**Product**
A remote-controlled electric tracked robot chassis, sold from our catalogue to labs, colleges and small firms. They build inspection and cleaning crawlers for docked hulls and drained pools, and want a driving base that is ready for their own units.

**What it must do**
- Carry 10 kg (100 N) on its upper surface.
- Climb and hold a 30° slope, and turn on the spot.
- Travel at 0.4 m/s or more.
- Cross 40 mm thresholds in both directions, and 12 mm obstacles between the tracks.
- Run 1.1 h with both drives at rated torque, on a 24 V system.
- Stop and hold if the radio fails or the stop button is pressed. The button must survive a 300 N push from behind.

**Limits**
- 700 mm long, 700 mm wide and 160 mm high at most.
- 18 kg at most without payload.
- Wet floors, grit and hosing: IP65 to IEC 60529. Not for diving.

**Customer's units**
- Round 90 mm seats at both front corners and at the middle of the rear edge, each with four M6 bolts on 23 × 21 mm.
- A 120 mm opening in the middle.
- Three accessory patterns, M3 on 32 × 22 mm.
- The catalogue must state the free depth under each seat.

**Service**
- Battery changed without tools.
- Worn track changed with hand tools, the rest of the chassis staying together.

**Business**
- 150 a year.
- Middle of the market: cost matters, but a breakdown at a customer's site costs us more.
- We are a small equipment maker with a general machine and sheet-metal shop, an assembly bench and electronics staff. Local firms offer casting, plastics and rubber moulding, printing, welding, cutting, heat treatment and coating.

The designer's answer:

**What the slope asks of each track**

I size for the limits: 18 kg plus 10 kg is 28 kg, or 275 N. On 30° the weight pulls back with 137 N. I allow a tenth of the normal force for track losses, 24 N, so each track pulls 81 N. The belt's pitch line runs at 57 mm radius, which makes 4.6 N m per side. Turning on the spot scrubs 285 mm of track sideways. At a friction of 0.8 that is 0.8 × 275 × 0.285 / 4 = 16 N m, and over the 490 mm between tracks another 32 N, or 1.8 N m. So I need about 5 N m continuously and 6.4 N m for a turn on the slope.

A 24 V, 60 W motor gives 0.16 N m at 3600 rpm. Through 46:1 at 75 % that is about 5.5 N m at 78 rpm, of which I count on 5.4, and the driver's current limit allows a 10 N m peak. A 30 W motor would give half, 2.7 N m, and overheat on a long slope. Twenty teeth at 17.9 mm pitch and 78 rpm make 0.47 m/s. The motor's power-off brake holds 0.4 × 46 = 18 N m before gearbox losses, against 3.9 N m from the slope.

**An open frame, because the deck is full of holes**

A watertight tub looks natural, but the customer wants four large openings in its lid. I would be sealing round units I have never seen. Instead the structure stays open and wet, and the gearmotors, the battery, the electronics and the switches are sealed.

Two track units are joined by two cross bars, with a belly plate below and a deck above. The bars are 12 × 16 mm aluminium. If the whole 275 N hung at mid-span between the tracks, each bar would see 12.5 N m at its M4 holes 63 mm from the middle. That is 37 MPa on the 8 mm left beside the hole, far below the yield of 6061-T6.

The tracks reach 130.5 mm above the floor and the switch panel 136.5, so the deck starts at 138 and ends at 144. It is 6 mm phenolic laminate. With 100 N at mid-span, 381 mm between the screw rows, 381 mm of width left beside the openings and a modulus of 7 GPa, it sags about 2.4 mm; at 4 mm thickness it would sag 8 mm. The belly plate, 4 mm of the same laminate, lies 16 mm above the floor. Both are routed from sheet, which needs no tooling at 150 a year.

**Holding a track from both sides**

A single side plate would leave every wheel overhung. With the drive wheel straight on the gearbox shaft, the track's middle lies at least 26 mm outboard of the gearbox face. In reverse a peak pull of 10 / 0.057 = 175 N runs round the idler and doubles to 350 N. With some preload I allow 400 N at either end wheel, or at least 10 N m on the gearbox's own bearings. I use two 4.76 mm plates per track instead. A separate drive shaft runs in a 6805 bearing at each plate, and the gearbox only supplies torque through a key.

Both plates are laser-cut 6061, with the axle holes machined. The outer one is located by the hub and one road axle only. Its other axle holes are 10.4 mm on 10 mm axles, so it slides off for a track change.

Four 46 mm road wheels at 95 mm pitch carry each track. The 110 mm end wheels sit 1.5 mm higher, which keeps the ground contact short for turning. At 4.5 mm a load far back would rock the chassis onto the drive wheels and leave only about 10 mm under the belly plate's rear edge, too little for a 12 mm obstacle. Springs would add pivots on every wheel; at half a metre per second I leave them out and accept a hard ride. Road wheels, rollers and idlers are turned acetal on sealed bearings, which suits grit and needs no coating.

**Belt, teeth and tension**

A linked track would mean 72 links and pins per side. I choose a moulded rubber loop with two bands of aramid cord, which fix the pitch, and one row of lugs in the middle. It needs a mould, but that mould makes 300 tracks a year. The drive wheel has open tooth gaps that run 5.5 mm below the lug tips, and dirt leaves them on both sides. One cheek is a separate piece, so that a cutter can reach the gaps.

The idler slides 10 mm forward from nominal, which takes up 20 mm of track or 1.5 %, and 12 mm back for fitting. A spring tensioner would adjust itself, but it needs length and a guard against jumping teeth. I use two M5 screws and two M12 lock nuts. At 25 N m the nuts pull about 15 kN through an axle weakened by the screws' cross holes. That is about 280 MPa on 54 mm², too much for soft 303, so the axle is hardened 420.

**Two motors and a rear seat in one line**

The motors lie across the chassis, coaxial with the drive wheels. Each gearmotor and its flange reach 174 mm inboard from the plate, which leaves 90.5 mm between the end caps, just where the 90 mm rear seat is. Turning the motors lengthwise would free the space but add a bevel stage per side. I keep them coaxial.

**Dry boxes and a stop button that gets hit**

The control housing and the switch box are milled from 6061, with foam gaskets under flat lids. At 150 a year a casting tool is hard to justify, and the control housing's floor also cools the motor drivers. Housing and battery lie across the bars, clear of the belly plate, so grounding does not bend them. All the board's sockets stand out through one wall, so leads are plugged with the lid on. No cable crosses a moving joint; clips on the bars hold the battery and charge leads.

The stop button sits on a bent 5052 panel at the rear. It opens the relay that feeds the motors and releases the brakes to close; a lost radio signal does the same. A 300 N push 93 mm above the panel's foot would put 151 MPa in the sheet, too near its yield for a blow, so a stay from the deck bracket props the top corner. The button ends 1 mm behind the tracks and 5 mm inside the deck's edge, so the deck meets a wall first.

**Building and servicing**

Bars and switch panel are set on the belly plate and screwed from below. Each track unit is built on the bench with its gearmotor, then set against the bars and fixed by four screws from above. Housing, battery and leads follow, and the deck goes on last.

The battery slides out forward after two plugs and two thumb screws. For a track, the tension is slackened; then the outer idler nut, outer tension screw and six axle bolts come off, and the outer plate follows.

**Check against the brief**

- Size: met. 600 mm wide over the idler axles, 144 mm high, and 602 mm long, or 612 with the idlers fully forward, against 700, 160 and 700.
- Mass: 16.5 kg estimated against 18, 16.3 for the drawn parts and the rest for the leads; to be weighed.
- Payload: met, except on the left rear corner. The deck sees about 4 MPa with it in the middle, and about 10 MPa with all of it on one rear corner, 137.5 mm behind the last screws, against 100 or more that such laminate bears in bending. But that corner sags about 3 mm, and on the left it comes down on the switch panel, 1.5 mm below. The panel must be made lower, or be shown to bear it.
- Slope and turning: torque met, 5.4 N m against 4.6 for the climb and a peak of 10 against 6.4 for a turn on it, and the brakes hold, 18 against 3.9. Grip, and balance with the payload at one end, are to be tested.
- Speed: met, 0.47 m/s against 0.4.
- Running time on 24 V: met by the sum, and to be tested. The pack has 3.5 Ah cells, which make 24 × 10.5 = 252 Wh. Once it has aged to four fifths, 202 Wh at 170 W still gives 1.19 h. Cells of 2.6 Ah, or 187 Wh, would give 1.1 h only with a new pack run flat. The price is higher, and a charge at 2 A takes over five hours.
- 12 mm obstacles: met. There are 16 mm clear while it stands on its road wheels. A load far back can rock it onto the drive wheels. With drive axle and edge 86.5 and 112.5 mm behind the last road wheel, the belly plate's rear edge then has 16 − 1.5 × 112.5 / 86.5 = 14 mm, enough for 2 mm of tread wear; rocked onto the idlers, as on a descent, its front edge has about 14 too. The price is that turning on soft ground gets harder.
- 40 mm thresholds: the tracks touch first at both ends; the climb is to be tested.
- Stop and hold: provided for; the radio-loss stop and the 300 N push are to be tested. A kerb between about 98 and 138 mm high can still press the button in reversing. That stays open: the panel must come forward until the tracks meet the kerb first, or the button needs a guard.
- IP65: gearmotors and battery are bought to it; both boxes and the potted receiver are to be hose-tested. The control lid has a 158 mm span between screws, where I expect the first leak. It is therefore 4 mm thick, which makes it five times as stiff as the 2.28 mm that is enough for the switch box.
- Seats and patterns: met in the deck. Free depth is the compromise. Under the front seats a full 90 mm body meets the track's edge after about 12 mm; only a body of 85 mm or less gets the 36 mm that the side plates allow on the left, or the 25 mm that the battery change allows on the right. Under the middle opening the leads allow about 60 mm. The rear seat is open right down, 122 mm to the belly plate's underside, but a full 90 mm body has only 0.2 mm at each motor, which the build's tolerances can use up. The gearmotors must get shorter, or the catalogue must ask for a slimmer body there. Two screws of the left rear accessory pattern have only 4 mm below the deck, above the switch box.
- Track change: to be tested. The outer plate comes off with hand tools, but the 7 mm lugs need about π × 7 = 22 mm of slack to pass the idler's rim, and the 12 mm of slide gives only 24.
- Battery change: met only while a unit in the right front seat hangs no more than 28 mm below the deck, because the pack's fuse caps pass under it 110 mm above the floor. The catalogue therefore gives that seat 25 mm of free depth, not 36, so that the caps pass with 3 mm to spare.
- Cost at 150 a year: not costed; parts and hours must be priced before release.
- Breakdowns: how long tracks, seals and bearings last in wet grit is not shown, and needs an endurance run.

design.py (build123d, millimetres) builds the pieces and their assembly, and ends with product, the parts list, where each made piece names the folder of its shop programs. Its other words: bodies: what moves as one, the first standing still; joins: how the copies of a body hold; joints: a tree, each at 0 in the pose drawn; stops: copies that meet at the end of a range; couples: gears, screws, belts and cables; rolls: how it runs on the floor; cables: drawn only; order: each copy with the way it comes from, and how far; show: about six seconds of the product at work; along: threaded on before the wire is fixed; carries: the load of its use; yearly: how many are made in a year; spec: the ratings, loads, sizes and flows of such a product; drives: what moves each axis; tools: tool points with their payload. Part 1 of 3:

FILE: design.py
"""Remote-controlled electric tracked chassis: two rubber tracks on twin-plate frames, a flat deck and a belly plate.

The tensioners are at the front (-y); the left track is at +x. In a track frame, u runs outward from the middle of the track.
"""
from collections import namedtuple
from math import acos, atan2, cos, degrees, dist, hypot, radians, sin, tan

from build123d import *


# ---- Fasteners: screws without a lock nut are set with medium thread locker; axle bolts take 5 N m, idler nuts 25 N m on greased threads
PITCH = {3: 0.5, 4: 0.7, 5: 0.8, 6: 1, 12: 1.75}
CLEAR = {3: 3.4, 4: 4.5, 5: 5.5, 6: 6.6}
SUNK_HEAD = 2.24  # ISO 10642 head over thread
DRILL_POINT = 0.3  # height of a 118 degree point over its diameter
LEAD_IN, EDGE_BREAK = 0.5, 0.2
WASHER_D, WASHER_T = 16, 2
BIG_WASHER_D, BIG_WASHER_T = 28, 2
CLINCH = {4: (5.4, 7.9), 5: (6.4, 8.7)}  # self-clinching nuts: shank and body

# ---- Running gear
SIDES = {"left": 1, "right": -1}
TRACK_X = 245
DRIVE_Y, IDLER_Y, AXLE_Z = 229, -238, 66
END_WHEEL_D, ROAD_WHEEL_D, TOP_ROLLER_D, WHEEL_W = 110, 46, 54, 32
ROAD_WHEELS, ROAD_PITCH = 4, 95
ROAD_Y = [ROAD_PITCH * (k - (ROAD_WHEELS - 1) / 2) for k in range(ROAD_WHEELS)]
GROOVE_W, GROOVE_DEPTH = 14, 9  # room for the track's lugs
ROAD_DISH_D, ROLLER_DISH_D, WHEEL_DISH = 36, 40, 2
WHEEL_HUB = WHEEL_W / 2 - WHEEL_DISH

TRACK_W, CARCASS, RIBS = 48, 4, 72
RIB_H, RIB_FOOT, RIB_TIP = 5, (8, 46), (4.5, 37)
PIP_D, PIP_H, PIP_U = 1.6, 0.5, 13  # the mould's vents leave two pips on each rib
LUG_H, LUG_FOOT, LUG_TIP = 7, (9, 12.5), (3.8, 10)  # one drive lug under each rib; its narrow tip leaves the teeth freely
CORD_W, CORD_T, CORD_COVER = 13, 1, 3  # a band of cords on each side of the lugs carries the pull and keeps the pitch; rubber covers its edge
CORD_U = (TRACK_W - CORD_W) / 2 - CORD_COVER
LEDGE_W, LEDGE_L = 1.5, 9  # between each two lugs the mould's drum has a ledge that holds the stretched band on the pitch line
ROAD_Z = PIP_H + RIB_H + CARCASS + ROAD_WHEEL_D / 2
ROLLER_Y, ROLLER_Z = 0, AXLE_Z + (END_WHEEL_D - TOP_ROLLER_D) / 2
WHEEL_PLACES = [(y, ROAD_Z) for y in ROAD_Y] + [(ROLLER_Y, ROLLER_Z)]

# Sealed ball bearings 6900, 6001 and 6805 (ISO 15): bore, outside, width, and the diameter at which the rings meet
B6900, B6001, B6805 = (10, 22, 6, 13.8), (12, 28, 8, 17.1), (25, 37, 7, 28.8)
ACETAL_GRIP, JOURNAL_GRIP, SLIP = 0.09, 0.01, 0.02  # journals k5, metal seats H7
SHOULDER, END_FLOAT = 2, 0.15  # behind an outer ring, and its play there, so that no pair of bearings is clamped endwise

# ---- Side plates
PLATE_T = 4.76  # the stock plate nearest to 5
PLATE_IN = 21
PLATE_OUT = PLATE_IN + PLATE_T
FRAME_X = TRACK_X - PLATE_OUT
PLATE_LOW, PLATE_CHIN, PLATE_WAIST, PLATE_HIGH, PLATE_NOSE = 16, 24, 90, 102, 40
KEEL_Y, REAR_RAMP, FRONT_RAMP, RAMP_R = 160, (200, 155), (-130, -190), 60
EAR_FOOT, EAR_PEAK, EAR_R = 17, 118, 11
WINDOW_Z, WINDOW_R = (42, 71), 3
WINDOWS = [(104, 193, 184), (8, 88, 88), (-8, -88, -88), (-102, -140, -144)]  # y of the upright end, of the other end below, and above
HUB_HOLE_D, HUB_SCREWS = 34, 38
SPARE_HOLE_Y, UPPER_Z = 173, 82
LOCATING_D, FREE_D, HOLE_LEAD_IN = 10.1, 10.4, 0.4  # the hub and the front road axle locate the outer plate; its other holes pass the axles freely

# ---- Wheel axles
AXLE_D, COLLAR_D, AXLE_END = B6900[0], 13, 25
AXLE_TAP, AXLE_DRILL = 12, 16
SLEEVE_PLAY = 0.2

# ---- Idler and tensioner
IDLER_DISH_D, IDLER_DISH = 84, 4
IDLER_HOLES, IDLER_HOLE_D, IDLER_HOLE_PCD = 6, 18, 60
IDLER_HUB = WHEEL_W / 2 - IDLER_DISH
IDLER_SPACER_L = PLATE_IN - IDLER_HUB - 0.05  # slides between the plates until the nuts are tight
IDLER_SPACER_FOOT = (24, 3)  # bridges the plate's slot
IDLER_AXLE_D, IDLER_COLLAR_D, IDLER_AXLE_END, IDLER_THREAD = B6001[0], 16.5, 55, 18
CREST_D = 11.96  # of the axle's M12 threads (6g), which the bearings pass freely
HEX_AF, HEX_PLAY, HEX_DEPTH, HEX_DRILL, HEX_MOUTH = 6, 0.05, 6.5, 8.5, 7.2  # a key in either end of the axle turns its cross holes into line, and holds it against the nuts
CROSS_MOUTH = 6  # leads the tension screw into its cross hole
BLOCK_L, BLOCK_H, BLOCK_T, BLOCK_R = 60, 42, 12, 2
BLOCK_SCREWS, BLOCK_SLOT = (46, 30), (48, 12.6)
COUNTERBORE_D, COUNTERBORE = 8, 4.5  # for M4 cap screws
SLIDE_BACK, SLIDE_ON, SLIDE_PLAY = 12, 10, 0.2  # travel of the idler: the 10 ahead take up 20 of track, or 1.5 % of its length
SLACKEN, UNSCREW = 180, 3600  # of each idler nut: before the slide is set, and until it is off
BACK_OFF, SCREW_OUT = (SLIDE_BACK + 1) * 360 / PITCH[5], 9900  # of each tension screw, likewise
TENSION_U = PLATE_OUT + BLOCK_T / 2

TEETH, GAP_R, GAP_FLARE = 20, 4, 14  # each flank of a tooth gap leans out by the flare angle
TOOTH_TIP_R = 2  # leads each lug into its gap, and bears on its root without an edge
GAP_CENTRE = END_WHEEL_D / 2 - GROOVE_DEPTH + GAP_R + 0.5
GAP_ROOT, GAP_DEPTH = 46.5, GROOVE_W + 0.3  # the gaps run on under the lugs' tips and open into the dish; dirt leaves there and by a hole in the cheek
WEB_TOP, WHEEL_DISH_D = 1, 102
CHEEK_PILOT_D, CHEEK_PILOT, CHEEK_BORE, CHEEK_WEB, CHEEK_PLAY = 72, 3, 67, 4, 0.1
CHEEK_SCREWS, CHEEK_PCD, CHEEK_TAP, CHEEK_DRILL = 5, 82, 8, 11
SHAFT_SEAT_D, SHAFT_FLANGE_D, SHAFT_FLANGE_T, SHAFT_SCREWS, SHAFT_PCD = 28, 52, 4, 4, 40
BEARING_U = 12  # the inner face of each drive bearing
SHAFT_START, SHAFT_END, SHAFT_TAP, SHAFT_DRILL = -35.5, 18.8, 10, 13
RELIEF_U, RELIEF_D, POCKET_U, POCKET_D = (-18, -14), 16.6, -13, 11.8  # chip room behind the keyway, and the drilled end of the bore
HOUSING_D, HOUSING_BORE, SPIGOT, SPIGOT_PLAY = 64, 31, 2, 0.05
CAP_D, CAP_T = 28, 4
MOTOR_FLANGE_D, MOTOR_FLANGE_T, MOTOR_FLANGE_BORE, PILOT_DEPTH = 80, 14, 27, 3.5
PILOT_PLAY = 0.25  # lets the gearbox centre itself on the drive shaft
SEAL_D, SEAL_W, SEAL_GRIP = 35, 5, 0.2  # DIN 3760 lip seal 25 x 35 x 5, rubber-cased, in an H8 seat
SEAL_SUNK = 2  # below the pilot's floor, so that the lip stays on the journal when a side load draws the shaft outward
MOTOR_U = -PLATE_OUT - MOTOR_FLANGE_T

# Gearmotor: 24 V, 60 W, 3600 rpm, 0.16 N m, 46:1 at 75 % = 5.4 N m at 78 rpm
RATIO, MOTOR_RPM = 46, 3600
GEAR_FLANGE, GEAR_FLANGE_T, GEAR_PILOT_D, GEAR_PILOT, GEAR_PCD = 62, 8, 38, 3, 70
GEAR_D, GEAR_END, MOTOR_D, MOTOR_END, CAP_END_D, BRAKE_END, ENCODER_END = 56, -58, 52, -134, 50, -148, -160
OUTPUT_D, OUTPUT_L, ROTOR_SHAFT_D = 12, 25, 8
KEY_W, KEY_L, KEY_SEAT, KEYWAY_TO, KEY_AT = 4, 16, 2.5, 7.8, 15  # DIN 6885 A 4 x 4 x 16
MOTOR_LEAD_AT, ENCODER_LEAD_AT, OUTLET_TIP = -124, -154, 36

# ---- Deck
DECK_Z, DECK_T, DECK_W, DECK_FRONT, DECK_REAR, DECK_R = 138, 6, 444, -293, 300, 42
OPENING_D, SEAT_D, TIP_R = 120, 90, 3
FRONT_SEAT, REAR_SEAT_Y, REAR_MOUTH = (177.5, -251), 253.5, 48
MOUNT_D, MOUNT_HOLES, FRONT_MOUNT, REAR_MOUNT_Y = 6.5, (23, 21), (104, -250.5), 182
FINE_D, FINE_HOLES, REAR_FINE, FRONT_FINE = 3.4, (32, 22), (171, 206), (15, -136)
DECK_SCREW_X, DECK_SCREW_PITCH, BRACKET_Y = 190.5, 25, (-175, 150)
DECK_RECESS_D, DECK_RECESS = 11.5, 3
BRACKET_L, BRACKET_WEB, BRACKET_REACH, BRACKET_TOP, BRACKET_DROP, BRACKET_R = 45, 8, 38, 10, 12, 8
BRACKET_RELIEF, BRACKET_RELIEF_Z = 2, 21  # clears the track's edge
STAY_AT, STAY_L, STAY_STUD, STAY_TAP, STAY_DRILL = (11, 49), 95, 8, 10, 13  # the stay of the switch panel, in the bracket's profile
BRACKET_BOLT_Y = [y + k * DECK_SCREW_PITCH / 2 for y in BRACKET_Y for k in (-1, 1)]
SPACER_Y = BRACKET_BOLT_Y[1]
FRAME_SCREW_Y = [y for y in BRACKET_BOLT_Y if y != SPACER_Y]

# ---- Belly plate
BELLY_Z, BELLY_T, BELLY_W, BELLY_FRONT = PLATE_LOW, 4, 438, -243.5
BELLY_REAR, BELLY_R = 255, 25  # its edge lies 56 from the drive axle, inside the 64 of the ribs
FLOOR_Z = BELLY_Z + BELLY_T
CHARGE_AT, CHARGE_TURN, CHARGE_D, CHARGE_BOOT, CHARGE_L = (-127, -218), -43, 25, 18, 58
CHARGE_STUDS, CHARGE_STUD_D, CHARGE_STUD_H = (-11, -33), 4, 1.5
HOLDER_AT, HOLDER_T, HOLDER_WALL, HOLDER_MOUTH, HOLDER_LIP = -4.5, 8, 3, 23.5, 8  # the socket snaps into its holder, and is lifted out for charging
HOLDER_FOOT, HOLDER_FOOT_H, HOLDER_SCREWS = 37, 9, (21, 31)

# ---- Cross bars, and the cleats by which each finished track unit is screwed to them from above
BAR_W, BAR_H, BAR_Y, BAR_SCREW_X = 12, 16, (-104, 178), (-170, -63, 63, 170)
BAR_TOP, BAR_MIDDLE, BAR_SPAN = FLOOR_Z + BAR_H, sum(BAR_Y) / 2, BAR_Y[1] - BAR_Y[0]
CLEAT_L, CLEAT_REACH, CLEAT_H, CLEAT_T = 38, 40, 20, 4
CLEAT_PITCH, CLEAT_DROP, CLEAT_SCREWS = 24, 12, (19, 32)  # of the screws into the plate, and of those into the bar
BAR_END = FRAME_X - CLEAT_T
BAY_X, BAY_PITCH, BAY_FOOT = 138, 32, 8  # control housing and battery each lie across both bars, clear of the belly plate

# ---- Sealed boxes: the lid bottoms on the rim and squeezes a foam gasket in its rebate by a third
Case = namedtuple("Case", "length width corner screws lid")
BOX_H, BOX_WALL, BOX_END, BOX_FLOOR, BOX_INSIDE_R, LUG_T = 33, 4, 10, 2.5, 6, 4
GASKET_W, GASKET_T, GASKET_FITTED = 3, 3, 2
LID_EDGE, BOSS_R, LID_TAP, LID_DRILL = 3.75, 6.5, 8.5, 10.5
SEAL_T, SEAL_FITTED, SEAL_RIM, BUSH_PLAY = 1.5, 1.2, 3, 0.3  # sealing washers of sockets, glands and switches

CONTROL_BOX = Case(250, 80, 8, (28, 37), 4)  # screws: off the middle on the end walls, and along the side walls
BOARD_W, BOARD_L, BOARD_T, BOARD_R, BOARD_HOLE_D, BOARD_GAP = 43, 170, 1.6, 3, 3.4, 7
BOARD_AT = (BAY_X - CONTROL_BOX.width / 2 + BOX_WALL + BOARD_GAP + BOARD_W / 2, 13)
SPINE_X, SPINE, SPINE_TOP, SPINE_TAP, SPINE_DRILL = -2.5, (158, 16), 8, 5, 6  # on the floor, under the board: it takes the board's screws and the bridges' heat
PAD_T = 0.3
BRIDGE_X, BRIDGE_Y = -3.4, 6  # two half bridges lie over the spine behind each motor's socket
BOARD_HOLES = [(SPINE_X, y) for y in (-74, -43, 16, 74)]
BOARD_Z = BAR_TOP + SPINE_TOP + PAD_T
# Round connectors of IEC 61076-2: thread, depth of the socket's body, length of the plug, and the angle of its key
CONNECTORS = {"Motor": (12, 17, 42, 0), "Supply": (12, 17, 42, 90), "Signal": (8, 15, 30, 0), "Stop": (8, 15, 30, 90), "Battery": (12, 17, 42, 180), "Charge": (12, 17, 42, 270)}
SOCKET_Z, SOCKET_OUT, SOCKET_NUT_T, SOCKET_SKIN = 8, 10, 3, 1.5
# The board's sockets stand out through the inboard wall, so that each lead is plugged with the lid on: kind, and place along the board
SOCKETS = {"receiver": ("Signal", -79), "right encoder": ("Signal", -62.5), "left encoder": ("Signal", -46),
           "right motor": ("Motor", -25.5), "left motor": ("Motor", -1.5), "supply": ("Supply", 22.5), "stop": ("Stop", 43)}

# ---- Battery: a sealed pack with a fuse for each socket; with its two thumb screws out, it slides forward from under the deck
BATTERY, BATTERY_FOOT, BATTERY_FOOT_T, BATTERY_R = (76, 250, 46), 52, 3.8, 6
BATTERY_SOCKETS, BATTERY_FUSES = {"Charge": -110, "Battery": -86}, [(-18, -102), (10, -102)]
FUSE_D, FUSE_THREAD, FUSE_DEPTH = 16, 12, 34
SHOULDER_D, SHOULDER_L, SHOULDER_THREAD, THUMB_THREAD = 7, 4, 7, 12

# ---- Switch box: the stop button stands 8 proud of the main switch, 82 from the track; it ends level with the tracks, so that they meet a kerb up to about 98 high, and the deck a wall; a kerb between 98 and 138 can still press it
SWITCH_BOX = Case(100, 60, 2, (14, None), 2.28)
PANEL_T, PANEL_R, PANEL_X, PANEL_TOP, PANEL_CORNER = 3.04, 4, (95, 215), 136.5, 4
PANEL_TOE, PANEL_HEEL, PANEL_RAKE = 199, 250, 45  # behind its heel the panel rises inside the tracks' departure angle
NOTCH_DEPTH, NOTCH_H = 12, 30  # in the panel's edge, for the motor flange
STAY_PLACE = (FRAME_X - STAY_AT[0], BRACKET_Y[1] + BRACKET_L / 2, UPPER_Z + STAY_AT[1])
PANEL_Y = STAY_PLACE[1] + STAY_L + PANEL_T
PANEL_FEET = [(x, y) for x in (110, 194) for y in (208, 230)]
SWITCH_BOX_AT = (146, PANEL_Y - PANEL_T - SWITCH_BOX.width / 2, 98.5)
SWITCH_BOX_SCREWS, SWITCH_BOX_TAP, SWITCH_BOX_DRILL = [(k * (SWITCH_BOX.length - BOX_END) / 2, z) for k in (-1, 1) for z in (7, 25)], 8.5, 10.5
CONTROL_Z, STOP_X, SWITCH_X, STOP_WINDOW_D, SWITCH_WINDOW_D = 14.5, -22, 16, 32, 24
STOP_BUSH_D, STOP_DEPTH, STOP_OUT, STOP_HEAD_D = 16, 28, 26, 30
TOGGLE_BUSH_D, TOGGLE_BODY, TOGGLE_DEPTH, TOGGLE_OUT, SWITCH_TABS = 12, (28, 22, 18), 30, 18, (18, 11)
GLAND_D, GLAND_PITCH, GLAND_THREAD, GLAND_L, GLAND_BORE = 12, 1.5, 8, 22, 6.6  # M12 x 1.5, in tapped holes of the wall
GLANDS = {"stop": STOP_X, "battery": SWITCH_X - 11, "supply": SWITCH_X + 11}

# ---- Receiver and clips
RECEIVER_AT, RECEIVER = (5, -150), (47, 26, 15)
SADDLE_BASE, SADDLE_EYE, SADDLE_Z = 16, 9, 7.5
AERIAL_AT, AERIAL_L = (-192, -132), 30
CLIP_EYE, CLIP_BAND, CLIP_W, CLIP_REACH = 6.6, 1.2, 10, 10  # P-clips grip the leads; their screws share the bars' middle holes with the belly screws
CLIPS = [(BAR_SCREW_X[2], y, turn) for y, turn in zip(BAR_Y, (0, 180))]

UP = (Align.CENTER, Align.CENTER, Align.MIN)
DOWN = (Align.CENTER, Align.CENTER, Align.MAX)


# ==== Sketch helpers

def rounded(corners):
    """A polygon from (x, y) corners; a third number rounds that corner."""
    with BuildSketch() as sketch:
        Polygon(*[c[:2] for c in corners], align=None)
        for x, y, radius in (c for c in corners if len(c) == 3):
            fillet(sketch.vertices().sort_by_distance((x, y, 0))[0], radius)
    return sketch.sketch


def contour(corners):
    """A turned contour as (diameter, z) points, from low z to high; a third number chamfers that corner, at an end against the end face."""
    points = []
    for k, (d, z, *size) in enumerate(corners):
        if not size:
            points.append((d, z))
            continue
        for d2, z2 in (corners[k - 1][:2] if k else (d - 1, z), corners[k + 1][:2] if k < len(corners) - 1 else (d - 1, z)):
            run = hypot((d2 - d) / 2, z2 - z)
            points.append((d + (d2 - d) * size[0] / run, z + (z2 - z) * abs(size[0]) / run))
    return points


def bore(corners):
    """As contour, for a bore: chamfers at its ends open outward."""
    return contour([(*c[:2], -c[2]) if len(c) == 3 and k in (0, len(corners) - 1) else c for k, c in enumerate(corners)])


def section(outside, inside=None):
    """The half section between an outer contour and a bore, to revolve about Z."""
    inside = inside or [(0, outside[0][1]), (0, outside[-1][1])]
    with BuildSketch() as sketch:
        Polygon(*[(d / 2, z) for d, z in outside + inside[::-1]], align=None)
    return Plane.XZ * sketch.sketch


def blind_thread(thread, tapped, drilled):
    """The half section of a blind tapped hole that runs down from z = 0."""
    core = thread - PITCH[thread]
    return section([(core, -drilled), (core, -tapped), (thread, -tapped), (thread, 0)], [(0, -drilled - DRILL_POINT * core), (0, 0)])


def tapped_hole(thread, tapped, drilled):
    with BuildPart() as hole:
        revolve(blind_thread(thread, tapped, drilled), Axis.Z)
    return hole.part


def grid(x, y, across, along):
    """The four corners of a hole pattern about (x, y)."""
    return [(x + i * across / 2, y + j * along / 2) for i, j in ((-1, -1), (1, -1), (1, 1), (-1, 1))]


def circle_of(count, pcd, start=0):
    return [(pcd / 2 * cos(radians(start + 360 * k / count)), pcd / 2 * sin(radians(start + 360 * k / count))) for k in range(count)]


def turned(point, about, angle):
    """A point given in a frame that lies at about and is turned by angle."""
    c, s = cos(radians(angle)), sin(radians(angle))
    return (about[0] + point[0] * c - point[1] * s, about[1] + point[0] * s + point[1] * c)


def shifted(points, about):
    return [turned(p, about, 0) for p in points]


# ==== Deck and belly plate

DECK_SCREWS = [(s * DECK_SCREW_X, y) for s in SIDES.values() for y in BRACKET_BOLT_Y]
MOUNTS = [*(p for s in SIDES.values() for p in grid(s * FRONT_MOUNT[0], FRONT_MOUNT[1], *MOUNT_HOLES)), *grid(0, REAR_MOUNT_Y, *MOUNT_HOLES[::-1])]
FINES = [*(p for s in SIDES.values() for p in grid(s * REAR_FINE[0], REAR_FINE[1], *FINE_HOLES[::-1])), *grid(*FRONT_FINE, *FINE_HOLES)]
BAR_SCREWS = [(x, y) for y in BAR_Y for x in BAR_SCREW_X]
HOLDER_FEET = [turned((HOLDER_AT, across), CHARGE_AT, CHARGE_TURN) for across in HOLDER_SCREWS]
BELLY_SCREWS = BAR_SCREWS + PANEL_FEET + HOLDER_FEET
BAY_FEET = {s: grid(s * BAY_X, BAR_MIDDLE, BAY_PITCH, BAR_SPAN) for s in SIDES.values()}
CLEAT_SCREW_X = [FRAME_X - reach for reach in CLEAT_SCREWS]
BAR_MOUNT_X = [s * x for s in SIDES.values() for x in (BAY_X - BAY_PITCH / 2, BAY_X + BAY_PITCH / 2, *CLEAT_SCREW_X)]


def seated_outline(width, front, rear, radius):
    """A plate with round rear corners and the three thruster seats."""
    with BuildSketch() as sketch:
        add(rounded([(-width / 2, front), (width / 2, front), (width / 2, rear, radius), (-width / 2, rear, radius)]))
        with Locations(*[(s * FRONT_SEAT[0], FRONT_SEAT[1]) for s in SIDES.values()]):
            Circle(SEAT_D / 2, mode=Mode.SUBTRACT)
        with Locations(*[(s * (FRONT_SEAT[0] + SEAT_D / 2), FRONT_SEAT[1] - SEAT_D / 2) for s in SIDES.values()]):
            Rectangle(SEAT_D, SEAT_D, mode=Mode.SUBTRACT)
        with Locations((0, REAR_SEAT_Y)):
            Circle(SEAT_D / 2, mode=Mode.SUBTRACT)
            Rectangle(REAR_MOUTH, SEAT_D, align=(Align.CENTER, Align.MIN), mode=Mode.SUBTRACT)
        seats = [(0, REAR_SEAT_Y), *[(s * FRONT_SEAT[0], FRONT_SEAT[1]) for s in SIDES.values()]]
        on_edge = lambda v: min(abs(abs(v.X) - width / 2), abs(v.Y - front), abs(v.Y - rear)) < 0.01
        fillet([v for v in sketch.vertices() if abs(abs(v.X) - REAR_MOUTH / 2) < 0.01 or on_edge(v) and any(abs(dist((v.X, v.Y), c) - SEAT_D / 2) < 0.01 for c in seats)], TIP_R)
    return sketch.sketch


def deck_outline():
    with BuildSketch() as sketch:
        add(seated_outline(DECK_W, DECK_FRONT, DECK_REAR, DECK_R))
        Circle(OPENING_D / 2, mode=Mode.SUBTRACT)
    return sketch.sketch


def belly_outline():
    return seated_outline(BELLY_W, BELLY_FRONT, BELLY_REAR, BELLY_R)  # its rear seat lies under the deck's


def make_deck():
    with BuildPart() as deck:
        extrude(deck_outline(), DECK_T)
        with Locations(Plane.XY.offset(DECK_T)):
            with Locations(*DECK_SCREWS):
                CounterBoreHole(CLEAR[5] / 2, DECK_RECESS_D / 2, DECK_RECESS)
            with Locations(*MOUNTS):
                Hole(MOUNT_D / 2)
            with Locations(*FINES):
                Hole(FINE_D / 2)
    return deck.part


def make_belly_plate():
    with BuildPart() as belly:
        extrude(belly_outline(), BELLY_T)
        with Locations(*[Location((x, y, 0), (180, 0, 0)) for x, y in BELLY_SCREWS]):  # countersunk from below
            CounterSinkHole(CLEAR[4] / 2, SUNK_HEAD * 4 / 2, counter_sink_angle=90)
    return belly.part


def bracket_profile():
    """x runs inward from the side plate, y up from the bolts."""
    top = DECK_Z - UPPER_Z
    return [(0, -BRACKET_DROP), (BRACKET_WEB, -BRACKET_DROP), (BRACKET_WEB, top - BRACKET_TOP - BRACKET_R), (BRACKET_WEB + BRACKET_R, top - BRACKET_TOP),
            (BRACKET_REACH, top - BRACKET_TOP), (BRACKET_REACH, top), (BRACKET_RELIEF, top), (BRACKET_RELIEF, BRACKET_RELIEF_Z + BRACKET_RELIEF), (0, BRACKET_RELIEF_Z)]


def make_deck_bracket():
    with BuildPart() as bracket:
        extrude(rounded(bracket_profile()), BRACKET_L / 2, both=True)
        for z in (-DECK_SCREW_PITCH / 2, DECK_SCREW_PITCH / 2):
            with Locations(Location((BRACKET_WEB, 0, z), (0, 90, 0))):
                Hole(CLEAR[6] / 2)
            with Locations(Location((FRAME_X - DECK_SCREW_X, DECK_Z - UPPER_Z, z), (-90, 0, 0))):
                Hole(5 / 2)
        with Locations((*STAY_AT, BRACKET_L / 2)):
            add(tapped_hole(5, STAY_TAP, STAY_DRILL), mode=Mode.SUBTRACT)
    return bracket.part


def make_cross_bar():
    with BuildPart() as bar:
        Box(2 * BAR_END, BAR_W, BAR_H)
        for thread, places in ((4, BAR_SCREW_X), (5, BAR_MOUNT_X)):
            with Locations(*[(x, 0) for x in places]):
                Hole(thread / 2)
    return bar.part


def make_cleat():
    """A length of angle: x runs inward from the side plate, y down from its top."""
    with BuildPart() as cleat:
        extrude(rounded([(0, 0), (CLEAT_REACH, 0), (CLEAT_REACH, CLEAT_T), (CLEAT_T, CLEAT_T), (CLEAT_T, CLEAT_H), (0, CLEAT_H)]), CLEAT_L / 2, both=True)
        with Locations(*[Location((0, CLEAT_DROP, k * CLEAT_PITCH / 2), (0, 90, 0)) for k in (-1, 1)], *[Location((x, 0, 0), (90, 0, 0)) for x in CLEAT_SCREWS]):
            Hole(CLEAR[5] / 2)
    return cleat.part


def holder_outline():
    """About the socket's axis, with y up: a ring with an open, flared mouth, on a foot to one side."""
    outer, mouth = CHARGE_D / 2 + HOLDER_WALL, HOLDER_MOUTH / 2
    barb = ((CHARGE_D / 2) ** 2 - mouth ** 2) ** 0.5
    with BuildSketch() as sketch:
        Circle(outer)
        add(rounded([(-outer / 2, -outer), (HOLDER_FOOT, -outer), (HOLDER_FOOT, HOLDER_FOOT_H - outer, 2), (-outer / 2, HOLDER_FOOT_H - outer)]))
        Circle(CHARGE_D / 2, mode=Mode.SUBTRACT)
        add(rounded([(-mouth, barb), (mouth, barb), (mouth + 1, HOLDER_LIP), (outer, HOLDER_LIP), (outer, outer), (-outer, outer), (-outer, HOLDER_LIP), (-mouth - 1, HOLDER_LIP)]), mode=Mode.SUBTRACT)
    return sketch.sketch


def make_socket_holder():
    with BuildPart() as holder:
        extrude(holder_outline(), HOLDER_T / 2, both=True)
        with Locations(*[Location((x, 0, 0), (90, 0, 0)) for x in HOLDER_SCREWS]):
            Hole(4 / 2)
    return holder.part


# ==== Track frames: drawn flat, x along the chassis' y and y up

HUB_SCREW_PLACES = grid(DRIVE_Y, AXLE_Z, HUB_SCREWS, HUB_SCREWS)
BLOCK_SCREW_PLACES = grid(IDLER_Y, AXLE_Z, *BLOCK_SCREWS)
AXLE_HOLES = [*WHEEL_PLACES, (SPACER_Y, UPPER_Z)]
LOCATING_HOLES, FREE_HOLES = AXLE_HOLES[:1], [*AXLE_HOLES[1:], (SPARE_HOLE_Y, UPPER_Z)]
CLEAT_SCREW_PLACES = [(y + k * CLEAT_PITCH / 2, BAR_TOP + CLEAT_T - CLEAT_DROP) for y in BAR_Y for k in (-1, 1)]
CLINCH_PLACES = CLEAT_SCREW_PLACES + [(y, UPPER_Z) for y in FRAME_SCREW_Y]


def side_plate_outline():
    """Outline, windows, hub hole and idler slot, which both plates of a track share."""
    rear, front, nose = DRIVE_Y + PLATE_NOSE, IDLER_Y - PLATE_NOSE, PLATE_NOSE - 1
    with BuildSketch() as sketch:
        add(rounded([(front, PLATE_CHIN, nose), (-KEEL_Y, PLATE_LOW, RAMP_R), (KEEL_Y, PLATE_LOW, RAMP_R), (rear, PLATE_CHIN, nose), (rear, PLATE_HIGH, nose),
                     (REAR_RAMP[0], PLATE_HIGH, RAMP_R), (REAR_RAMP[1], PLATE_WAIST, RAMP_R),
                     (ROLLER_Y + EAR_FOOT, PLATE_WAIST, EAR_R), (ROLLER_Y, EAR_PEAK, EAR_R), (ROLLER_Y - EAR_FOOT, PLATE_WAIST, EAR_R),
                     (FRONT_RAMP[0], PLATE_WAIST, RAMP_R), (FRONT_RAMP[1], PLATE_HIGH, RAMP_R), (front, PLATE_HIGH, nose)]))
        low, high = WINDOW_Z
        for upright, below, above in WINDOWS:
            add(rounded([(y, z, WINDOW_R) for y, z in ((upright, low), (below, low), (above, high), (upright, high))]), mode=Mode.SUBTRACT)
        with Locations((DRIVE_Y, AXLE_Z)):
            Circle(HUB_HOLE_D / 2, mode=Mode.SUBTRACT)
        with Locations((IDLER_Y + (SLIDE_BACK - SLIDE_ON) / 2, AXLE_Z)):
            SlotCenterToCenter(SLIDE_BACK + SLIDE_ON - SLIDE_PLAY, IDLER_AXLE_D + SLIDE_PLAY, mode=Mode.SUBTRACT)
    return sketch.sketch


def side_plate(axle_holes, more_holes=()):
    """The holes are given as (diameter, places); those of axles and hub have a lead-in on both faces."""
    with BuildPart() as plate:
        extrude(side_plate_outline(), PLATE_T)
        for d, places in (*axle_holes, (CLEAR[4], HUB_SCREW_PLACES), (4, BLOCK_SCREW_PLACES), *more_holes):
            with Locations(*places):
                Hole(d / 2)
        led_in = [HUB_HOLE_D, *(d for d, _ in axle_holes)]
        chamfer([e for e in plate.edges().filter_by(GeomType.CIRCLE) if any(abs(2 * e.radius - d) < 0.01 for d in led_in)], HOLE_LEAD_IN)
    return plate.part


def make_outer_plate():
    return side_plate([(LOCATING_D, LOCATING_HOLES), (FREE_D, FREE_HOLES)])


def make_inner_plate():
    return side_plate([(AXLE_D, AXLE_HOLES)], [(CLINCH[5][0], CLINCH_PLACES)])  # cleats and deck brackets are screwed on from inboard, into clinch nuts


def block_outline():
    with BuildSketch() as sketch:
        RectangleRounded(BLOCK_L, BLOCK_H, BLOCK_R)
        RectangleRounded(*BLOCK_SLOT, WINDOW_R, mode=Mode.SUBTRACT)
    return sketch.sketch


def make_tension_block():
    with BuildPart() as block:
        extrude(block_outline(), BLOCK_T)
        with Locations(*[(x, y, BLOCK_T) for x, y in grid(0, 0, *BLOCK_SCREWS)]):
            CounterBoreHole(CLEAR[4] / 2, COUNTERBORE_D / 2, COUNTERBORE)
        with Locations(Location((BLOCK_L / 2, 0, BLOCK_T / 2), (0, 90, 0))):
            Hole(CLEAR[5] / 2, BLOCK_L / 4)
    return block.part


# ==== Track

TRACK_WHEELS = [(DRIVE_Y, AXLE_Z, END_WHEEL_D / 2), (IDLER_Y, AXLE_Z, END_WHEEL_D / 2), (ROAD_Y[0], ROAD_Z, ROAD_WHEEL_D / 2), (ROAD_Y[-1], ROAD_Z, ROAD_WHEEL_D / 2)]


def track_wraps():
    """For each wheel that bends the track: its centre and radius, the angle at which the track meets it, and the wrap."""
    leaves = [degrees(atan2(b[1] - a[1], b[0] - a[0]) - acos((a[2] - b[2]) / dist(a[:2], b[:2]))) for a, b in zip(TRACK_WHEELS, TRACK_WHEELS[1:] + TRACK_WHEELS[:1])]
    return [(wheel[:2], wheel[2], leaves[k - 1], (leaves[k] - leaves[k - 1]) % 360) for k, wheel in enumerate(TRACK_WHEELS)]


def track_line(lift):
    """The closed line that lies lift outside the wheels, starting on top of the drive wheel."""
    wraps = track_wraps()
    with BuildLine() as line:
        for (centre, r, start, wrap), (next_centre, next_r, next_start, next_wrap) in zip(wraps, wraps[1:] + wraps[:1]):
            Line(turned((r + lift, 0), centre, start + wrap), turned((next_r + lift, 0), next_centre, next_start))
            CenterArc(next_centre, next_r + lift, next_start, next_wrap)
    return Wire(line.edges())


def tapered_block(foot, tip, height):
    """A rib or lug that stands on the track's middle line and reaches height beyond the carcass; its root lies inside the carcass."""
    low, high = CARCASS / 2 - 1, CARCASS / 2 + height
    flanks = [rounded([(-root / 2, low), (root / 2, low), (top / 2, high), (-top / 2, high)]) for root, top in ((f + (f - t) / height, t) for f, t in zip(foot, tip))]
    with BuildPart() as block:
        extrude(Plane.XZ * flanks[0], TRACK_W, both=True)
        extrude(Plane.YZ * flanks[1], TRACK_W, both=True, mode=Mode.INTERSECT)
    return block.part


def make_track_cord():
    with BuildPart() as cord:
        extrude(Face(track_line((CARCASS + CORD_T) / 2), [track_line((CARCASS - CORD_T) / 2)]), CORD_W / 2, both=True)
    return cord.part


def track_stations(shift, way):
    """A plane at each pitch of the track's middle line, shift pitches on from a rib; z points outward (inward if way is -1)."""
    middle, inside = track_line(CARCASS / 2), Vector(0, AXLE_Z, 0)
    first = middle.param_at_point((DRIVE_Y, AXLE_Z + (END_WHEEL_D + CARCASS) / 2, 0))
    places = [(middle @ along, middle % along) for along in ((first + (k + shift) / RIBS) % 1 for k in range(RIBS))]
    normals = [n if n.dot(p - inside) > 0 else -n for p, n in ((p, t.cross(Vector(0, 0, 1))) for p, t in places)]
    return [Plane(p, x_dir=t, z_dir=way * n) for (p, t), n in zip(places, normals)]


def make_track():
    with BuildPart() as rib:
        add(tapered_block(RIB_FOOT, RIB_TIP, RIB_H))
        with Locations(*[(0, k * PIP_U, CARCASS / 2 + RIB_H) for k in (-1, 1)]):
            Cylinder(PIP_D / 2, PIP_H, align=UP)
    with BuildPart() as ledges:
        with Locations((0, -CORD_U), (0, CORD_U)):
            Box(LEDGE_W, LEDGE_L, CARCASS, align=UP)
    with BuildPart() as track:
        extrude(Face(track_line(CARCASS), [track_line(0)]), TRACK_W / 2, both=True)
        with Locations((0, 0, -CORD_U), (0, 0, CORD_U)):
            add(make_track_cord(), mode=Mode.SUBTRACT)
        with Locations(*track_stations(0.5, -1)):
            add(ledges.part, mode=Mode.SUBTRACT)
        for way, block in ((1, rib.part), (-1, tapered_block(LUG_FOOT, LUG_TIP, LUG_H))):
            with Locations(*track_stations(0, way)):
                add(block)
    return track.part


# ==== Turned pieces: z is u

def wheel_contours(d, bearing, dish_d, dish):
    """A wheel with a groove for the lugs and a dish and a bearing seat in each face."""
    half, groove, seat = WHEEL_W / 2, GROOVE_W / 2, bearing[1] - ACETAL_GRIP
    hub = half - dish
    outside = [(d - 2 * GROOVE_DEPTH, groove), (d, groove, LEAD_IN), (d, half, 1)]
    inside = [(bearing[1] - 2 * SHOULDER, hub - bearing[2] - END_FLOAT), (seat, hub - bearing[2] - END_FLOAT), (seat, hub, LEAD_IN), (dish_d, hub), (dish_d, half, LEAD_IN)]
    both = lambda corners: [(c[0], -c[1], *c[2:]) for c in corners[::-1]] + corners
    return contour(both(outside)), bore(both(inside))


ROAD_WHEEL = wheel_contours(ROAD_WHEEL_D, B6900, ROAD_DISH_D, WHEEL_DISH)
TOP_ROLLER = wheel_contours(TOP_ROLLER_D, B6900, ROLLER_DISH_D, WHEEL_DISH)
IDLER = wheel_contours(END_WHEEL_D, B6001, IDLER_DISH_D, IDLER_DISH)


def tube_contours(d, hole, length, flange=None):
    """A sleeve; flange gives the diameter and thickness of a wider foot at its low end."""
    low, high = -length / 2, length / 2
    foot = [(flange[0], low, EDGE_BREAK), (flange[0], low + flange[1], EDGE_BREAK), (d, low + flange[1])] if flange else [(d, low, EDGE_BREAK)]
    return contour([*foot, (d, high, EDGE_BREAK)]), bore([(hole + SLEEVE_PLAY, low, EDGE_BREAK), (hole + SLEEVE_PLAY, high, EDGE_BREAK)])


WHEEL_SLEEVE = tube_contours(COLLAR_D, AXLE_D, 2 * (WHEEL_HUB - B6900[2]))
WHEEL_SPACER = tube_contours(COLLAR_D, AXLE_D, PLATE_IN - WHEEL_HUB)
IDLER_SLEEVE = tube_contours(IDLER_COLLAR_D, IDLER_AXLE_D, 2 * (IDLER_HUB - B6001[2]))
IDLER_SPACER = tube_contours(IDLER_COLLAR_D, IDLER_AXLE_D, IDLER_SPACER_L, IDLER_SPACER_FOOT)


def axle_contour(collar_end):
    """Both ends are pilots in the side plates; the collar starts at the inner plate."""
    d = AXLE_D - SLIP
    return contour([(d, -AXLE_END, LEAD_IN), (d, -PLATE_IN), (COLLAR_D, -PLATE_IN, EDGE_BREAK), (COLLAR_D, collar_end, EDGE_BREAK), (d, collar_end), (d, AXLE_END, LEAD_IN)])


WHEEL_AXLE = axle_contour(-WHEEL_HUB)
PLATE_SPACER = axle_contour(PLATE_IN)
IDLER_SHANK = IDLER_AXLE_END - IDLER_THREAD
IDLER_AXLE = contour([(CREST_D, -IDLER_AXLE_END, 1.2), (CREST_D, -IDLER_SHANK), (IDLER_AXLE_D - SLIP, -IDLER_SHANK), (IDLER_AXLE_D - SLIP, IDLER_SHANK), (CREST_D, IDLER_SHANK), (CREST_D, IDLER_AXLE_END, 1.2)])

JOURNAL_D, WEB_LOW = B6805[0] + JOURNAL_GRIP, -GROOVE_W / 2
DRIVE_SHAFT = (contour([(JOURNAL_D, SHAFT_START, 1), (JOURNAL_D, -BEARING_U), (SHAFT_SEAT_D, -BEARING_U), (SHAFT_SEAT_D, WEB_LOW - SHAFT_FLANGE_T),
                        (SHAFT_FLANGE_D, WEB_LOW - SHAFT_FLANGE_T, 0.3), (SHAFT_FLANGE_D, WEB_LOW, 0.3), (SHAFT_SEAT_D - SLIP, WEB_LOW),
                        (SHAFT_SEAT_D - SLIP, BEARING_U, 0.3), (JOURNAL_D, BEARING_U), (JOURNAL_D, SHAFT_END, LEAD_IN)]),
               bore([(OUTPUT_D + SLIP, SHAFT_START, LEAD_IN), (OUTPUT_D + SLIP, RELIEF_U[0]), (RELIEF_D, RELIEF_U[0]), (RELIEF_D, RELIEF_U[1]),
                     (POCKET_D, RELIEF_U[1]), (POCKET_D, POCKET_U), (0, POCKET_U + DRILL_POINT * POCKET_D), (0, SHAFT_END)]))
DRIVE_WHEEL = (contour([(END_WHEEL_D, -WHEEL_W / 2, 1), (END_WHEEL_D, GROOVE_W / 2, LEAD_IN)]),
               bore([(WHEEL_DISH_D, -WHEEL_W / 2, LEAD_IN), (WHEEL_DISH_D, WEB_LOW), (SHAFT_SEAT_D + SLIP, WEB_LOW, LEAD_IN), (SHAFT_SEAT_D + SLIP, WEB_TOP),
                     (CHEEK_PILOT_D, WEB_TOP), (CHEEK_PILOT_D, GROOVE_W / 2, LEAD_IN)]))
CHEEK_SEAT = GROOVE_W / 2 + CHEEK_WEB
WHEEL_CHEEK = (contour([(CHEEK_PILOT_D - CHEEK_PLAY, GROOVE_W / 2 - CHEEK_PILOT, LEAD_IN), (CHEEK_PILOT_D - CHEEK_PLAY, GROOVE_W / 2),
                        (END_WHEEL_D, GROOVE_W / 2, LEAD_IN), (END_WHEEL_D, WHEEL_W / 2, 1)]),
               bore([(CHEEK_BORE, GROOVE_W / 2 - CHEEK_PILOT), (CHEEK_BORE, CHEEK_SEAT), (WHEEL_DISH_D, CHEEK_SEAT), (WHEEL_DISH_D, WHEEL_W / 2, LEAD_IN)]))
SPIGOT_D, CAP_U = HUB_HOLE_D - SPIGOT_PLAY, BEARING_U + B6805[2]
BEARING_HOUSING = (contour([(HOUSING_D, BEARING_U, LEAD_IN), (HOUSING_D, PLATE_IN, LEAD_IN), (SPIGOT_D, PLATE_IN), (SPIGOT_D, PLATE_IN + SPIGOT, 0.3)]),
                   bore([(B6805[1] + SLIP, BEARING_U, LEAD_IN), (B6805[1] + SLIP, CAP_U + END_FLOAT), (HOUSING_BORE, CAP_U + END_FLOAT), (HOUSING_BORE, PLATE_IN + SPIGOT)]))
PILOT_U = MOTOR_U + PILOT_DEPTH
SEAL_U = PILOT_U + SEAL_SUNK
MOTOR_FLANGE = (contour([(MOTOR_FLANGE_D, MOTOR_U, LEAD_IN), (MOTOR_FLANGE_D, -PLATE_OUT, LEAD_IN), (SPIGOT_D, -PLATE_OUT), (SPIGOT_D, SPIGOT - PLATE_OUT, 0.3)]),
                bore([(GEAR_PILOT_D + PILOT_PLAY, MOTOR_U, LEAD_IN), (GEAR_PILOT_D + PILOT_PLAY, PILOT_U), (SEAL_D, PILOT_U, LEAD_IN), (SEAL_D, SEAL_U + SEAL_W),
                      (MOTOR_FLANGE_BORE, SEAL_U + SEAL_W), (MOTOR_FLANGE_BORE, SPIGOT - PLATE_OUT)]))
HUB_CAP = (contour([(CAP_D, CAP_U), (CAP_D, CAP_U + CAP_T, LEAD_IN)]),
           [(CLEAR[4], CAP_U), (CLEAR[4], CAP_U + CAP_T - (SUNK_HEAD * 4 - CLEAR[4]) / 2), (SUNK_HEAD * 4, CAP_U + CAP_T)])
SHAFT_SCREW_PLACES = circle_of(SHAFT_SCREWS, SHAFT_PCD, 45)
CHEEK_SCREW_PLACES = circle_of(CHEEK_SCREWS, CHEEK_PCD, 180 / TEETH)
DIRT_HOLE_PLACES = circle_of(TEETH, 2 * GAP_ROOT)
HOUSING_SCREW_PLACES = grid(0, 0, HUB_SCREWS, HUB_SCREWS)
GEAR_SCREW_PLACES = circle_of(4, GEAR_PCD, 45)
IDLER_HOLE_PLACES = circle_of(IDLER_HOLES, IDLER_HOLE_PCD)


def revolved(outside, inside=None):
    with BuildPart() as piece:
        revolve(section(outside, inside), Axis.Z)
    return piece.part


def make_road_wheel():
    return revolved(*ROAD_WHEEL)


def make_top_roller():
    return revolved(*TOP_ROLLER)


def make_idler():
    with BuildPart() as idler:
        revolve(section(*IDLER), Axis.Z)
        with Locations(*IDLER_HOLE_PLACES):
            Hole(IDLER_HOLE_D / 2)
    return idler.part


def make_wheel_sleeve():
    return revolved(*WHEEL_SLEEVE)


def make_wheel_spacer():
    return revolved(*WHEEL_SPACER)


def make_idler_sleeve():
    return revolved(*IDLER_SLEEVE)


def make_idler_spacer():
    return revolved(*IDLER_SPACER)


def tapped_axle(outside):
    with BuildPart() as axle:
        revolve(section(outside), Axis.Z)
        with Locations((0, 0, AXLE_END), Location((0, 0, -AXLE_END), (180, 0, 0))):
            add(tapped_hole(6, AXLE_TAP, AXLE_DRILL), mode=Mode.SUBTRACT)
    return axle.part


def make_wheel_axle():
    return tapped_axle(WHEEL_AXLE)


def make_plate_spacer():
    return tapped_axle(PLATE_SPACER)


def make_idler_axle():
    """M12 at both ends; the tension screws run in its two cross holes. Hardened and tempered, it bears 40 kN there, against 15 from the nuts."""
    with BuildPart() as socket:
        revolve(section([(HEX_AF, -HEX_DRILL), (HEX_AF, (HEX_AF - HEX_MOUTH) / 2 / tan(radians(30))), (HEX_MOUTH, 0)], [(0, -HEX_DRILL - DRILL_POINT * HEX_AF), (0, 0)]), Axis.Z)
        with BuildSketch():
            RegularPolygon((HEX_AF + HEX_PLAY) / 2, 6, major_radius=False)
        extrude(amount=-HEX_DEPTH)
    with BuildPart() as axle:
        revolve(section(IDLER_AXLE), Axis.Z)
        with Locations(*[Location((IDLER_AXLE_D / 2, 0, k * TENSION_U), (0, 90, 0)) for k in (-1, 1)]):
            CounterSinkHole(5 / 2, CROSS_MOUTH / 2, counter_sink_angle=90)
        with Locations((0, 0, IDLER_AXLE_END), Location((0, 0, -IDLER_AXLE_END), (180, 0, 0))):
            add(socket.part, mode=Mode.SUBTRACT)
    return axle.part


def make_drive_shaft():
    with BuildPart() as shaft:
        revolve(section(*DRIVE_SHAFT), Axis.Z)
        with BuildSketch(Plane.XY.offset(SHAFT_START)):
            Rectangle(KEYWAY_TO, KEY_W, align=(Align.MIN, Align.CENTER))  # DIN 6885 keyway
        extrude(amount=RELIEF_U[0] - SHAFT_START, mode=Mode.SUBTRACT)
        with Locations((0, 0, SHAFT_END)):
            add(tapped_hole(4, SHAFT_TAP, SHAFT_DRILL), mode=Mode.SUBTRACT)
        with Locations(*[Location((x, y, WEB_LOW - SHAFT_FLANGE_T), (180, 0, 0)) for x, y in SHAFT_SCREW_PLACES]):
            CounterSinkHole(CLEAR[4] / 2, SUNK_HEAD * 4 / 2, SHAFT_FLANGE_T, 90)
    return shaft.part


def tooth_gap(less=0):
    """Mouth, both ends of the tip's round, knee and foot of one flank of the gap on +x, its bottom, and the other flank; drawn less inside its walls."""
    r, rim, flare = GAP_R - less, END_WHEEL_D / 2, radians(GAP_FLARE)
    run = ((rim - TOOTH_TIP_R) ** 2 - (GAP_R + TOOTH_TIP_R - GAP_CENTRE * sin(flare)) ** 2) ** 0.5 - GAP_CENTRE * cos(flare)
    x, y = turned((run, GAP_R + TOOTH_TIP_R), (GAP_CENTRE, 0), GAP_FLARE)  # centre of the tip's round
    flank = [*(turned((rim + less + out, 0), (0, 0), degrees(atan2(y, x))) for out in (GAP_R, 0)),
             turned((run, r), (GAP_CENTRE, 0), GAP_FLARE), (GAP_CENTRE - r * tan(flare / 2), r), (GAP_ROOT, r)]
    return [*flank, (GAP_ROOT - r, 0), *[(x, -y) for x, y in flank[::-1]]]


def make_drive_wheel():
    gap = tooth_gap()
    with BuildSketch() as gap_sketch:
        with BuildLine():
            Polyline(*gap[9:], *gap[:2])
            RadiusArc(*gap[1:3], TOOTH_TIP_R)
            Polyline(*gap[2:5])
            ThreePointArc(*gap[4:7])
            Polyline(*gap[6:9])
            RadiusArc(*gap[8:10], TOOTH_TIP_R)
        make_face()
    with BuildPart() as wheel:
        revolve(section(*DRIVE_WHEEL), Axis.Z)
        with BuildSketch(Plane.XY.offset(GROOVE_W / 2)):
            with PolarLocations(0, TEETH):
                add(gap_sketch.sketch)
        extrude(amount=-GAP_DEPTH, mode=Mode.SUBTRACT)
        with Locations(*SHAFT_SCREW_PLACES):
            Hole(4 / 2)
        with Locations(*[(x, y, GROOVE_W / 2) for x, y in CHEEK_SCREW_PLACES]):
            add(tapped_hole(4, CHEEK_TAP, CHEEK_DRILL), mode=Mode.SUBTRACT)
    return wheel.part


def make_wheel_cheek():
    with BuildPart() as cheek:
        revolve(section(*WHEEL_CHEEK), Axis.Z)
        with Locations(*CHEEK_SCREW_PLACES):
            Hole(CLEAR[4] / 2)
        with Locations(*DIRT_HOLE_PLACES):
            Hole(GAP_R)
    return cheek.part


def make_bearing_housing():
    with BuildPart() as housing:
        revolve(section(*BEARING_HOUSING), Axis.Z)
        with Locations(*HOUSING_SCREW_PLACES):
            Hole(4 / 2)
    return housing.part

def make_motor_flange():
    with BuildPart() as flange:
        revolve(section(*MOTOR_FLANGE), Axis.Z)
        with Locations(*[Location((x, y, MOTOR_U), (180, 0, 0)) for x, y in HOUSING_SCREW_PLACES]):
            CounterBoreHole(CLEAR[4] / 2, COUNTERBORE_D / 2, COUNTERBORE)
        with Locations(*GEAR_SCREW_PLACES):
            Hole(5 / 2)
    return flange.part


def make_hub_cap():
    """Its screw clamps the outer bearing's inner ring on the drive shaft."""
    return revolved(*HUB_CAP)


# ==== Sealed boxes, board and switch panel: a box is drawn with its length along x

def in_control_box(x, y):
    """A place on the board, in the control housing's own frame."""
    return (BOARD_AT[1] + y - BAR_MIDDLE, BAY_X - BOARD_AT[0] - x)


# Holes in the side walls: the wall (1 is +y), the place along it, the height and the diameter
CONTROL_BOX_HOLES = [(1, in_control_box(0, y)[0], SPINE_TOP + PAD_T + BOARD_T + SOCKET_Z, CONNECTORS[kind][0] + BUSH_PLAY) for kind, y in SOCKETS.values()]
SWITCH_BOX_HOLES = [(1, STOP_X, CONTROL_Z, STOP_BUSH_D + 0.5), (1, SWITCH_X, CONTROL_Z, TOGGLE_BUSH_D + BUSH_PLAY)]
GLAND_HOLES = [(-1, x, CONTROL_Z, GLAND_D) for x in GLANDS.values()]
SPINE_AT, SPINE_HOLES = in_control_box(SPINE_X, 0), [in_control_box(*hole) for hole in BOARD_HOLES]
LUG_HOLES = grid(0, 0, BAR_SPAN, BAY_PITCH)


def side_screws(case):
    return [] if case.screws[1] is None else [(case.screws[1], k * (case.width / 2 - LID_EDGE)) for k in (-1, 1)]


def lid_screws(case):
    return grid(0, 0, case.length - 2 * LID_EDGE, 2 * case.screws[0]) + side_screws(case)


def case_outline(case, length=None):
    with BuildSketch() as sketch:
        RectangleRounded(length or case.length, case.width, case.corner)
    return sketch.sketch


def lug_outline():
    return case_outline(CONTROL_BOX, BAR_SPAN + 2 * BAY_FOOT)


def room_outline(case, more=0):
    """The room in a box, drawn more into its walls; it passes inside the bosses of the lid's screws."""
    with BuildSketch() as sketch:
        Rectangle(case.length - 2 * (BOX_END - more), case.width - 2 * (BOX_WALL - more))
        for place in side_screws(case):
            with Locations(place):
                Circle(BOSS_R - more, mode=Mode.SUBTRACT)
        fillet([v for v in sketch.vertices() if abs(abs(v.Y) - case.width / 2 + BOX_WALL - more) < 0.01], BOX_INSIDE_R + more)
    return sketch.sketch


def spine_outline():
    with BuildSketch() as sketch:
        with Locations(SPINE_AT):
            RectangleRounded(*SPINE, BOARD_R)
    return sketch.sketch


def sealed_box(case, holes):
    with BuildPart() as box:
        extrude(case_outline(case), BOX_H)
        extrude(Plane.XY.offset(BOX_FLOOR) * room_outline(case), BOX_H, mode=Mode.SUBTRACT)
        extrude(Plane.XY.offset(BOX_H - GASKET_FITTED) * room_outline(case, GASKET_W), BOX_H, mode=Mode.SUBTRACT)
        with Locations(*[(x, y, BOX_H) for x, y in lid_screws(case)]):
            add(tapped_hole(3, LID_TAP, LID_DRILL), mode=Mode.SUBTRACT)
        for wall, x, z, d in holes:
            with Locations(Location((x, wall * case.width / 2, z), (-90 * wall, 0, 0))):
                Hole(d / 2, BOX_WALL + 1)
    return box.part


def make_control_housing():
    with BuildPart() as housing:
        add(sealed_box(CONTROL_BOX, CONTROL_BOX_HOLES))
        with BuildSketch():
            add(lug_outline())
            add(room_outline(CONTROL_BOX), mode=Mode.SUBTRACT)
            with Locations(*LUG_HOLES):
                Circle(CLEAR[5] / 2, mode=Mode.SUBTRACT)
        extrude(amount=LUG_T)
        extrude(spine_outline(), SPINE_TOP)
        with Locations(*[(x, y, SPINE_TOP) for x, y in SPINE_HOLES]):
            add(tapped_hole(3, SPINE_TAP, SPINE_DRILL), mode=Mode.SUBTRACT)
    return housing.part


def make_switch_box():
    """Switches and glands sit in its own walls, so that it is wired on the bench with the lid off."""
    with BuildPart() as box:
        add(sealed_box(SWITCH_BOX, SWITCH_BOX_HOLES + GLAND_HOLES))
        with Locations(*[Location((x, SWITCH_BOX.width / 2, z), (-90, 0, 0)) for x, z in SWITCH_BOX_SCREWS]):
            add(tapped_hole(4, SWITCH_BOX_TAP, SWITCH_BOX_DRILL), mode=Mode.SUBTRACT)
    return box.part


def pierced(outline, places):
    with BuildSketch() as sketch:
        add(outline)
        with Locations(*places):
            Circle(CLEAR[3] / 2, mode=Mode.SUBTRACT)
    return sketch.sketch


def lid_outline(case):
    return pierced(case_outline(case), lid_screws(case))


def gasket_outline(case):
    with BuildSketch() as sketch:
        add(room_outline(case, GASKET_W - 0.1))
        add(room_outline(case), mode=Mode.SUBTRACT)
    return sketch.sketch


def pad_outline():
    return pierced(spine_outline(), SPINE_HOLES)


def flat_piece(outline, thickness):
    with BuildPart() as piece:
        extrude(outline, thickness)
    return piece.part


def make_control_lid():
    return flat_piece(lid_outline(CONTROL_BOX), CONTROL_BOX.lid)


def make_switch_lid():
    return flat_piece(lid_outline(SWITCH_BOX), SWITCH_BOX.lid)


def make_gasket():
    return flat_piece(gasket_outline(CONTROL_BOX), GASKET_T)


def make_switch_gasket():
    return flat_piece(gasket_outline(SWITCH_BOX), GASKET_T)


def make_thermal_pad():
    """Insulates the board's underside from the spine, and passes the bridges' heat into it."""
    return flat_piece(pad_outline(), PAD_T)


def make_controller_board():
    with BuildPart() as board:
        with BuildSketch():
            RectangleRounded(BOARD_W, BOARD_L, BOARD_R)
            with Locations(*BOARD_HOLES):
                Circle(BOARD_HOLE_D / 2, mode=Mode.SUBTRACT)
        extrude(amount=BOARD_T)
    return board.part


PANEL_KNEE = FLOOR_Z + (PANEL_Y - PANEL_HEEL) * tan(radians(PANEL_RAKE))
PANEL_HOLES = [*[(SWITCH_BOX_AT[0] + x, SWITCH_BOX_AT[2] + CONTROL_Z, d) for x, d in ((STOP_X, STOP_WINDOW_D), (SWITCH_X, SWITCH_WINDOW_D))],
               *[(SWITCH_BOX_AT[0] + x, SWITCH_BOX_AT[2] + z, CLEAR[4]) for x, z in SWITCH_BOX_SCREWS], (STAY_PLACE[0], STAY_PLACE[2], 6)]


def make_switch_panel():
    """Drawn in its place. It stands on the belly plate and carries the switch box; the stay at its top corner takes a blow on the stop button."""
    t, outer = PANEL_T, PANEL_R + PANEL_T
    profile = [(PANEL_TOE, FLOOR_Z), (PANEL_HEEL, FLOOR_Z, outer), (PANEL_Y, PANEL_KNEE, outer), (PANEL_Y, PANEL_TOP), (PANEL_Y - t, PANEL_TOP),
               (PANEL_Y - t, PANEL_KNEE + t * tan(radians(45 - PANEL_RAKE / 2)), PANEL_R), (PANEL_HEEL - t * tan(radians(PANEL_RAKE / 2)), FLOOR_Z + t, PANEL_R), (PANEL_TOE, FLOOR_Z + t)]
    with BuildPart() as panel:
        extrude(Plane.YZ.offset(PANEL_X[0]) * rounded(profile), PANEL_X[1] - PANEL_X[0], dir=(1, 0, 0))
        fillet(panel.edges().filter_by(Axis.Y).group_by(Axis.Z)[-1] + panel.edges().filter_by(Axis.Z).group_by(Axis.Y)[0], PANEL_CORNER)
        with BuildSketch(Plane.XZ.offset(-PANEL_Y)):
            with Locations((PANEL_X[1], AXLE_Z)):
                RectangleRounded(2 * NOTCH_DEPTH, NOTCH_H, PANEL_CORNER)
        extrude(amount=t, mode=Mode.SUBTRACT)
        with Locations(*[(x, y, FLOOR_Z + t) for x, y in PANEL_FEET]):
            Hole(CLINCH[4][0] / 2, t)
        for x, z, d in PANEL_HOLES:
            with Locations(Location((x, PANEL_Y, z), (-90, 0, 0))):
                Hole(d / 2, t)
    return panel.part


# ==== Bought units

def make_gearbox():
    """Case of the planetary reducer; z = 0 is its mounting face."""
    with BuildPart() as case:
        with BuildSketch():
            RectangleRounded(GEAR_FLANGE, GEAR_FLANGE, 6)
            with Locations(*GEAR_SCREW_PLACES):
                Circle(CLEAR[5] / 2, mode=Mode.SUBTRACT)
        extrude(amount=-GEAR_FLANGE_T)
        Cylinder(GEAR_D / 2, -GEAR_END, align=DOWN)
        Cylinder(GEAR_PILOT_D / 2, GEAR_PILOT, align=UP)
        revolve(section([(ROTOR_SHAFT_D + 0.1, GEAR_END), (ROTOR_SHAFT_D + 0.1, GEAR_END + 5), (46, GEAR_END + 5), (46, -16), (OUTPUT_D + 0.1, -16), (OUTPUT_D + 0.1, GEAR_PILOT)]), Axis.Z, mode=Mode.SUBTRACT)
    return case.part
